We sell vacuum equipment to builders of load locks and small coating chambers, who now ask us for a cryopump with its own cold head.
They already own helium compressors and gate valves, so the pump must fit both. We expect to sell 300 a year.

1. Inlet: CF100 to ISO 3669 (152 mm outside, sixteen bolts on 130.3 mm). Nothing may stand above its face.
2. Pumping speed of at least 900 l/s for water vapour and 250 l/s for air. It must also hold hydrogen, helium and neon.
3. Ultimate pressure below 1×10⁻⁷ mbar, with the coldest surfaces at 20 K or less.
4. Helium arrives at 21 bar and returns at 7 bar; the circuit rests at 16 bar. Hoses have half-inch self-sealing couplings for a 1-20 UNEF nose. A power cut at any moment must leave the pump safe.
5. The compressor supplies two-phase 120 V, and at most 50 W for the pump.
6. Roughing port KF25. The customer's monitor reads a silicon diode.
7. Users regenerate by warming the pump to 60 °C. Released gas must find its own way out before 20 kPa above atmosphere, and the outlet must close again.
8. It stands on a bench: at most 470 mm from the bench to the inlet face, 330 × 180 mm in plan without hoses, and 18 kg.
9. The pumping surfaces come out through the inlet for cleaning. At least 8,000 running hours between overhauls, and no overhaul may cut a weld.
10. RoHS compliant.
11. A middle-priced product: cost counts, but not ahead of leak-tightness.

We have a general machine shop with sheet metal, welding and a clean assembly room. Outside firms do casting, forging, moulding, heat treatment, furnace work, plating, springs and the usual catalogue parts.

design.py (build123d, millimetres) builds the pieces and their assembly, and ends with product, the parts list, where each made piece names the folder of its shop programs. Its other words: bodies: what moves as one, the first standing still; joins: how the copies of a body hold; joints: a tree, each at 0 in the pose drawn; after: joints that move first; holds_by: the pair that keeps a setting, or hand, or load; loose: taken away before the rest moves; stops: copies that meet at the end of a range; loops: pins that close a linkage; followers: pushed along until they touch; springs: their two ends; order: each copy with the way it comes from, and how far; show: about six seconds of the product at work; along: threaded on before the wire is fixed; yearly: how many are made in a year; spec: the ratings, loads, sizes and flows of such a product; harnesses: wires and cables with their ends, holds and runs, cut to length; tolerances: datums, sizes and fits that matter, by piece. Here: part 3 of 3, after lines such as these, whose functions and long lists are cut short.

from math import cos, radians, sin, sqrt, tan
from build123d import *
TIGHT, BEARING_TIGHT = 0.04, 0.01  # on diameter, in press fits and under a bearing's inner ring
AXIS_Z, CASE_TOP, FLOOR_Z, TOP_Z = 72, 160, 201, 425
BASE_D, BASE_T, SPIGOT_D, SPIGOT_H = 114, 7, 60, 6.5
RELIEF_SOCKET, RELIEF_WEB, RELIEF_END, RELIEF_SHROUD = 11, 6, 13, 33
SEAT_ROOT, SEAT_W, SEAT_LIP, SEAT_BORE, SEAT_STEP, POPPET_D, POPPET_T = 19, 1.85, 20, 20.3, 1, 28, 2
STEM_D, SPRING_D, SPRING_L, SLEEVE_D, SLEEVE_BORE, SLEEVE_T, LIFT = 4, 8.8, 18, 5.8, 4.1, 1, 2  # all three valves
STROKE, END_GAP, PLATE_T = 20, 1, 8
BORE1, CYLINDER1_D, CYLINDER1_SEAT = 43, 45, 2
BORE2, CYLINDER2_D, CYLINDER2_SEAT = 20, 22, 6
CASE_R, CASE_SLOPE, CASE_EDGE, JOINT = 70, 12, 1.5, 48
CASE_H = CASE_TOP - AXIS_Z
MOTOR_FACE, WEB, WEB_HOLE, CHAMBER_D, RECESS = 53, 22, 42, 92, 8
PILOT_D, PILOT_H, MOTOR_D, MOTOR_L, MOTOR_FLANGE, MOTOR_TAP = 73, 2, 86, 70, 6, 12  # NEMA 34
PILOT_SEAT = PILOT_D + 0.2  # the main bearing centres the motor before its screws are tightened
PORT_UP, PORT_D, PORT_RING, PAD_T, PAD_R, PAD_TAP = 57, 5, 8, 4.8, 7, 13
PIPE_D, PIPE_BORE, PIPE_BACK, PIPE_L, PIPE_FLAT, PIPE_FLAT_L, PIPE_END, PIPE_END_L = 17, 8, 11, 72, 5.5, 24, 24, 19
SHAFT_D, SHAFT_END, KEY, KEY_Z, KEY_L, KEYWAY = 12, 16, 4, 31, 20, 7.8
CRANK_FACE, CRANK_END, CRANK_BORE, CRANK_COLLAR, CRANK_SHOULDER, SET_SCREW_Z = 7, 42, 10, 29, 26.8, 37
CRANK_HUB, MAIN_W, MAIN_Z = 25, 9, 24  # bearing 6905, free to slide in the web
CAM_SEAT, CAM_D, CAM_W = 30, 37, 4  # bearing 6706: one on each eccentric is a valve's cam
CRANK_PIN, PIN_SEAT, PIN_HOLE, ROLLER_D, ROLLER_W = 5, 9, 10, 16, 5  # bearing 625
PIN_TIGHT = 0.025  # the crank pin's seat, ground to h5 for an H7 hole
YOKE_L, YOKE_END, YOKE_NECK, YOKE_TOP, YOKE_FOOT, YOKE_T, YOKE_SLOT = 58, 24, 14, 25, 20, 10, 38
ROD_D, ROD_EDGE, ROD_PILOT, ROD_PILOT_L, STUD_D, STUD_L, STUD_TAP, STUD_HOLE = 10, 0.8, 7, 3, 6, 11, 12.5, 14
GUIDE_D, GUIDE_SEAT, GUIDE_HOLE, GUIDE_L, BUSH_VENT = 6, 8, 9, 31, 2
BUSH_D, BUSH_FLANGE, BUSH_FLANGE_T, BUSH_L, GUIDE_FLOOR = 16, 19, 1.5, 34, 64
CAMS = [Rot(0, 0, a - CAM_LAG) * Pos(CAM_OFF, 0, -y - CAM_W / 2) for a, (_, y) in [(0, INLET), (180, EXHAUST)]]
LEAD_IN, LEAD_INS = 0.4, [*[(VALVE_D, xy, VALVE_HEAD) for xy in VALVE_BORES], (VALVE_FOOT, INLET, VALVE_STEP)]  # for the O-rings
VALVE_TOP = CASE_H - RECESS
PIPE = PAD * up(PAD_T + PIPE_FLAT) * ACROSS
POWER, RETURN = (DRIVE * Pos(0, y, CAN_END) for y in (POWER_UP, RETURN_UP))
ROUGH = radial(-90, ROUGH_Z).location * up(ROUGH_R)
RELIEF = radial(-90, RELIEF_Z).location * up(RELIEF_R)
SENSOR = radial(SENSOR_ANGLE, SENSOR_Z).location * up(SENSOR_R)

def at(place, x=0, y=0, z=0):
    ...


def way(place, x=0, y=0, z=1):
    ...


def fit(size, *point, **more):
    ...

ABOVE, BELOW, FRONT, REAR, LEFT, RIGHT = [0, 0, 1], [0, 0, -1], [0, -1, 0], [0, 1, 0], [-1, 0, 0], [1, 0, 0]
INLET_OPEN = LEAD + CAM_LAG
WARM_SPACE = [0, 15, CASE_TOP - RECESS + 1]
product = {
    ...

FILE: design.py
    "tolerances": {
        "Drive case": {"general": "ISO 2768-fH", "datums": [[0, CASE_H, JOINT - 14], [SPIGOT_D / 2, CASE_H - RECESS / 2, 0]],
                       "features": [*[fit("H7", BUSH_D / 2, y, 0, position=0.04) for y in (VALVE_TOP - BUSH_L / 2, 8 - GUIDE_FLOOR)],
                                    fit("H7", SPIGOT_D / 2, CASE_H - RECESS / 2, 0, ra=0.8), fit("H7", WEB_HOLE / 2, 0, MAIN_Z, position=0.1),
                                    fit("H8", PILOT_SEAT / 2, 0, MOTOR_FACE - PILOT_H), fit("H8", CHAMBER_D / 2, 0, 10 - JOINT),
                                    *[fit("H8", x + d / 2, VALVE_TOP - depth - 3, -y, ra=0.8) for d, (x, y), depth in LEAD_INS]]},
        "Crank": {"features": [fit("js5", (CRANK_HUB + BEARING_TIGHT) / 2, 0, MAIN_Z + MAIN_W / 2), fit("H7", SHAFT_D / 2, 0, KEY_Z),
                               *[fit("js5", *at(c, (CAM_SEAT + BEARING_TIGHT) / 2, 0, CAM_W / 2)) for c in CAMS]]},
        "Crank pin": {"features": [fit("h5", (CRANK_PIN + PIN_TIGHT) / 2, 0, CRANK_FACE + PIN_SEAT / 2)]},
        "Yoke": {"features": [fit("H8", ROD_PILOT / 2, YOKE_TOP - 1, 0, position=0.05),
                              fit("H7", (GUIDE_D - TIGHT / 2) / 2, GUIDE_SEAT / 2 - YOKE_FOOT, 0, position=0.05)]},
        **{n: {"general": "ISO 2768-fH"} for n in ("Valve body", "Valve poppet", "Rocker")},  # keeps the lash within the pivots' reach
        "Supply flange": {"features": [{"at": [PORT_RING / 2 + 1, 0, 0], "place": 0.1, "ra": 0.4}]},
        "Relief body": {"features": [{"at": [SEAT_BORE / 2 + 1, 0, RELIEF_WEB + SEAT_STEP], "place": 0.05, "ra": 0.8}]},
        **{f"{n} cylinder": {"features": [fit("H7", d / 2, 0, STROKE, ra=0.2)]} for n, d in [("First", BORE1), ("Second", BORE2)]},
    },
    "show": [{"move": {"relief cover": 40, "roughing cover": 40}, "seconds": 1}, {"move": {"crank": 1440}, "seconds": 3.3, "steady": True},
             {"move": {"relief": LIFT}, "seconds": 0.8}, {"move": {"relief": 0}, "seconds": 0.8}],
    "spec": {
        "size": [None, None, TOP_Z], "grams": 15700, "volts": 120, "watts": 40, "rpm": 72, "mbar": 1e-8, "bake_c": 70, "bar": 21, "range_c": [-263, 70],
        "vacuum": ["Housing tube-1", "Inlet flange-1", "Floor-1", "Neck-1", "Neck flange-1", "Roughing stub-1", "Relief stub-1", "Sensor stub-1"],
        "meets": ["helium", "argon", "nitrogen", "hydrogen", "water vapour"],
        "mates": [["Inlet flange-1", "CF100 flange", [0, 0, TOP_Z], ABOVE], ["Roughing stub-1", "KF25 flange", at(ROUGH), FRONT],
                  ["Sensor stub-1", "CF16 flange", at(SENSOR), way(SENSOR)]],
        "work": [{"drive": "crank", "by": "motor", "out": "stroke", "travel": STROKE, "newtons": 130, "rated": 1800}],
        "loads": [{"in": "Motor can-1", "bar": 16}, {"in": "Supply tube-1", "bar": 21},
                  {"in": "First cylinder-1", "bar": 40}, {"in": "Second cylinder-1", "bar": 40}],  # when the bypass valve lifts
        "flows": [
            {"of": "helium", "bar": 21, "in": at(PIPE, z=PIPE_L / 2), "out": WARM_SPACE, "open": {"crank": INLET_OPEN}, "shut": {"crank": 0}},
            {"of": "helium", "bar": 16, "in": WARM_SPACE, "out": at(RETURN), "open": {"crank": INLET_OPEN + 180}, "shut": {"crank": 0}},
            {"of": "nitrogen", "bar": 0.2, "in": at(RELIEF, z=-30), "out": at(RELIEF, 15, 0, RELIEF_END - 2), "open": {"relief": LIFT}, "shut": {"relief": 0}}],
    },
}
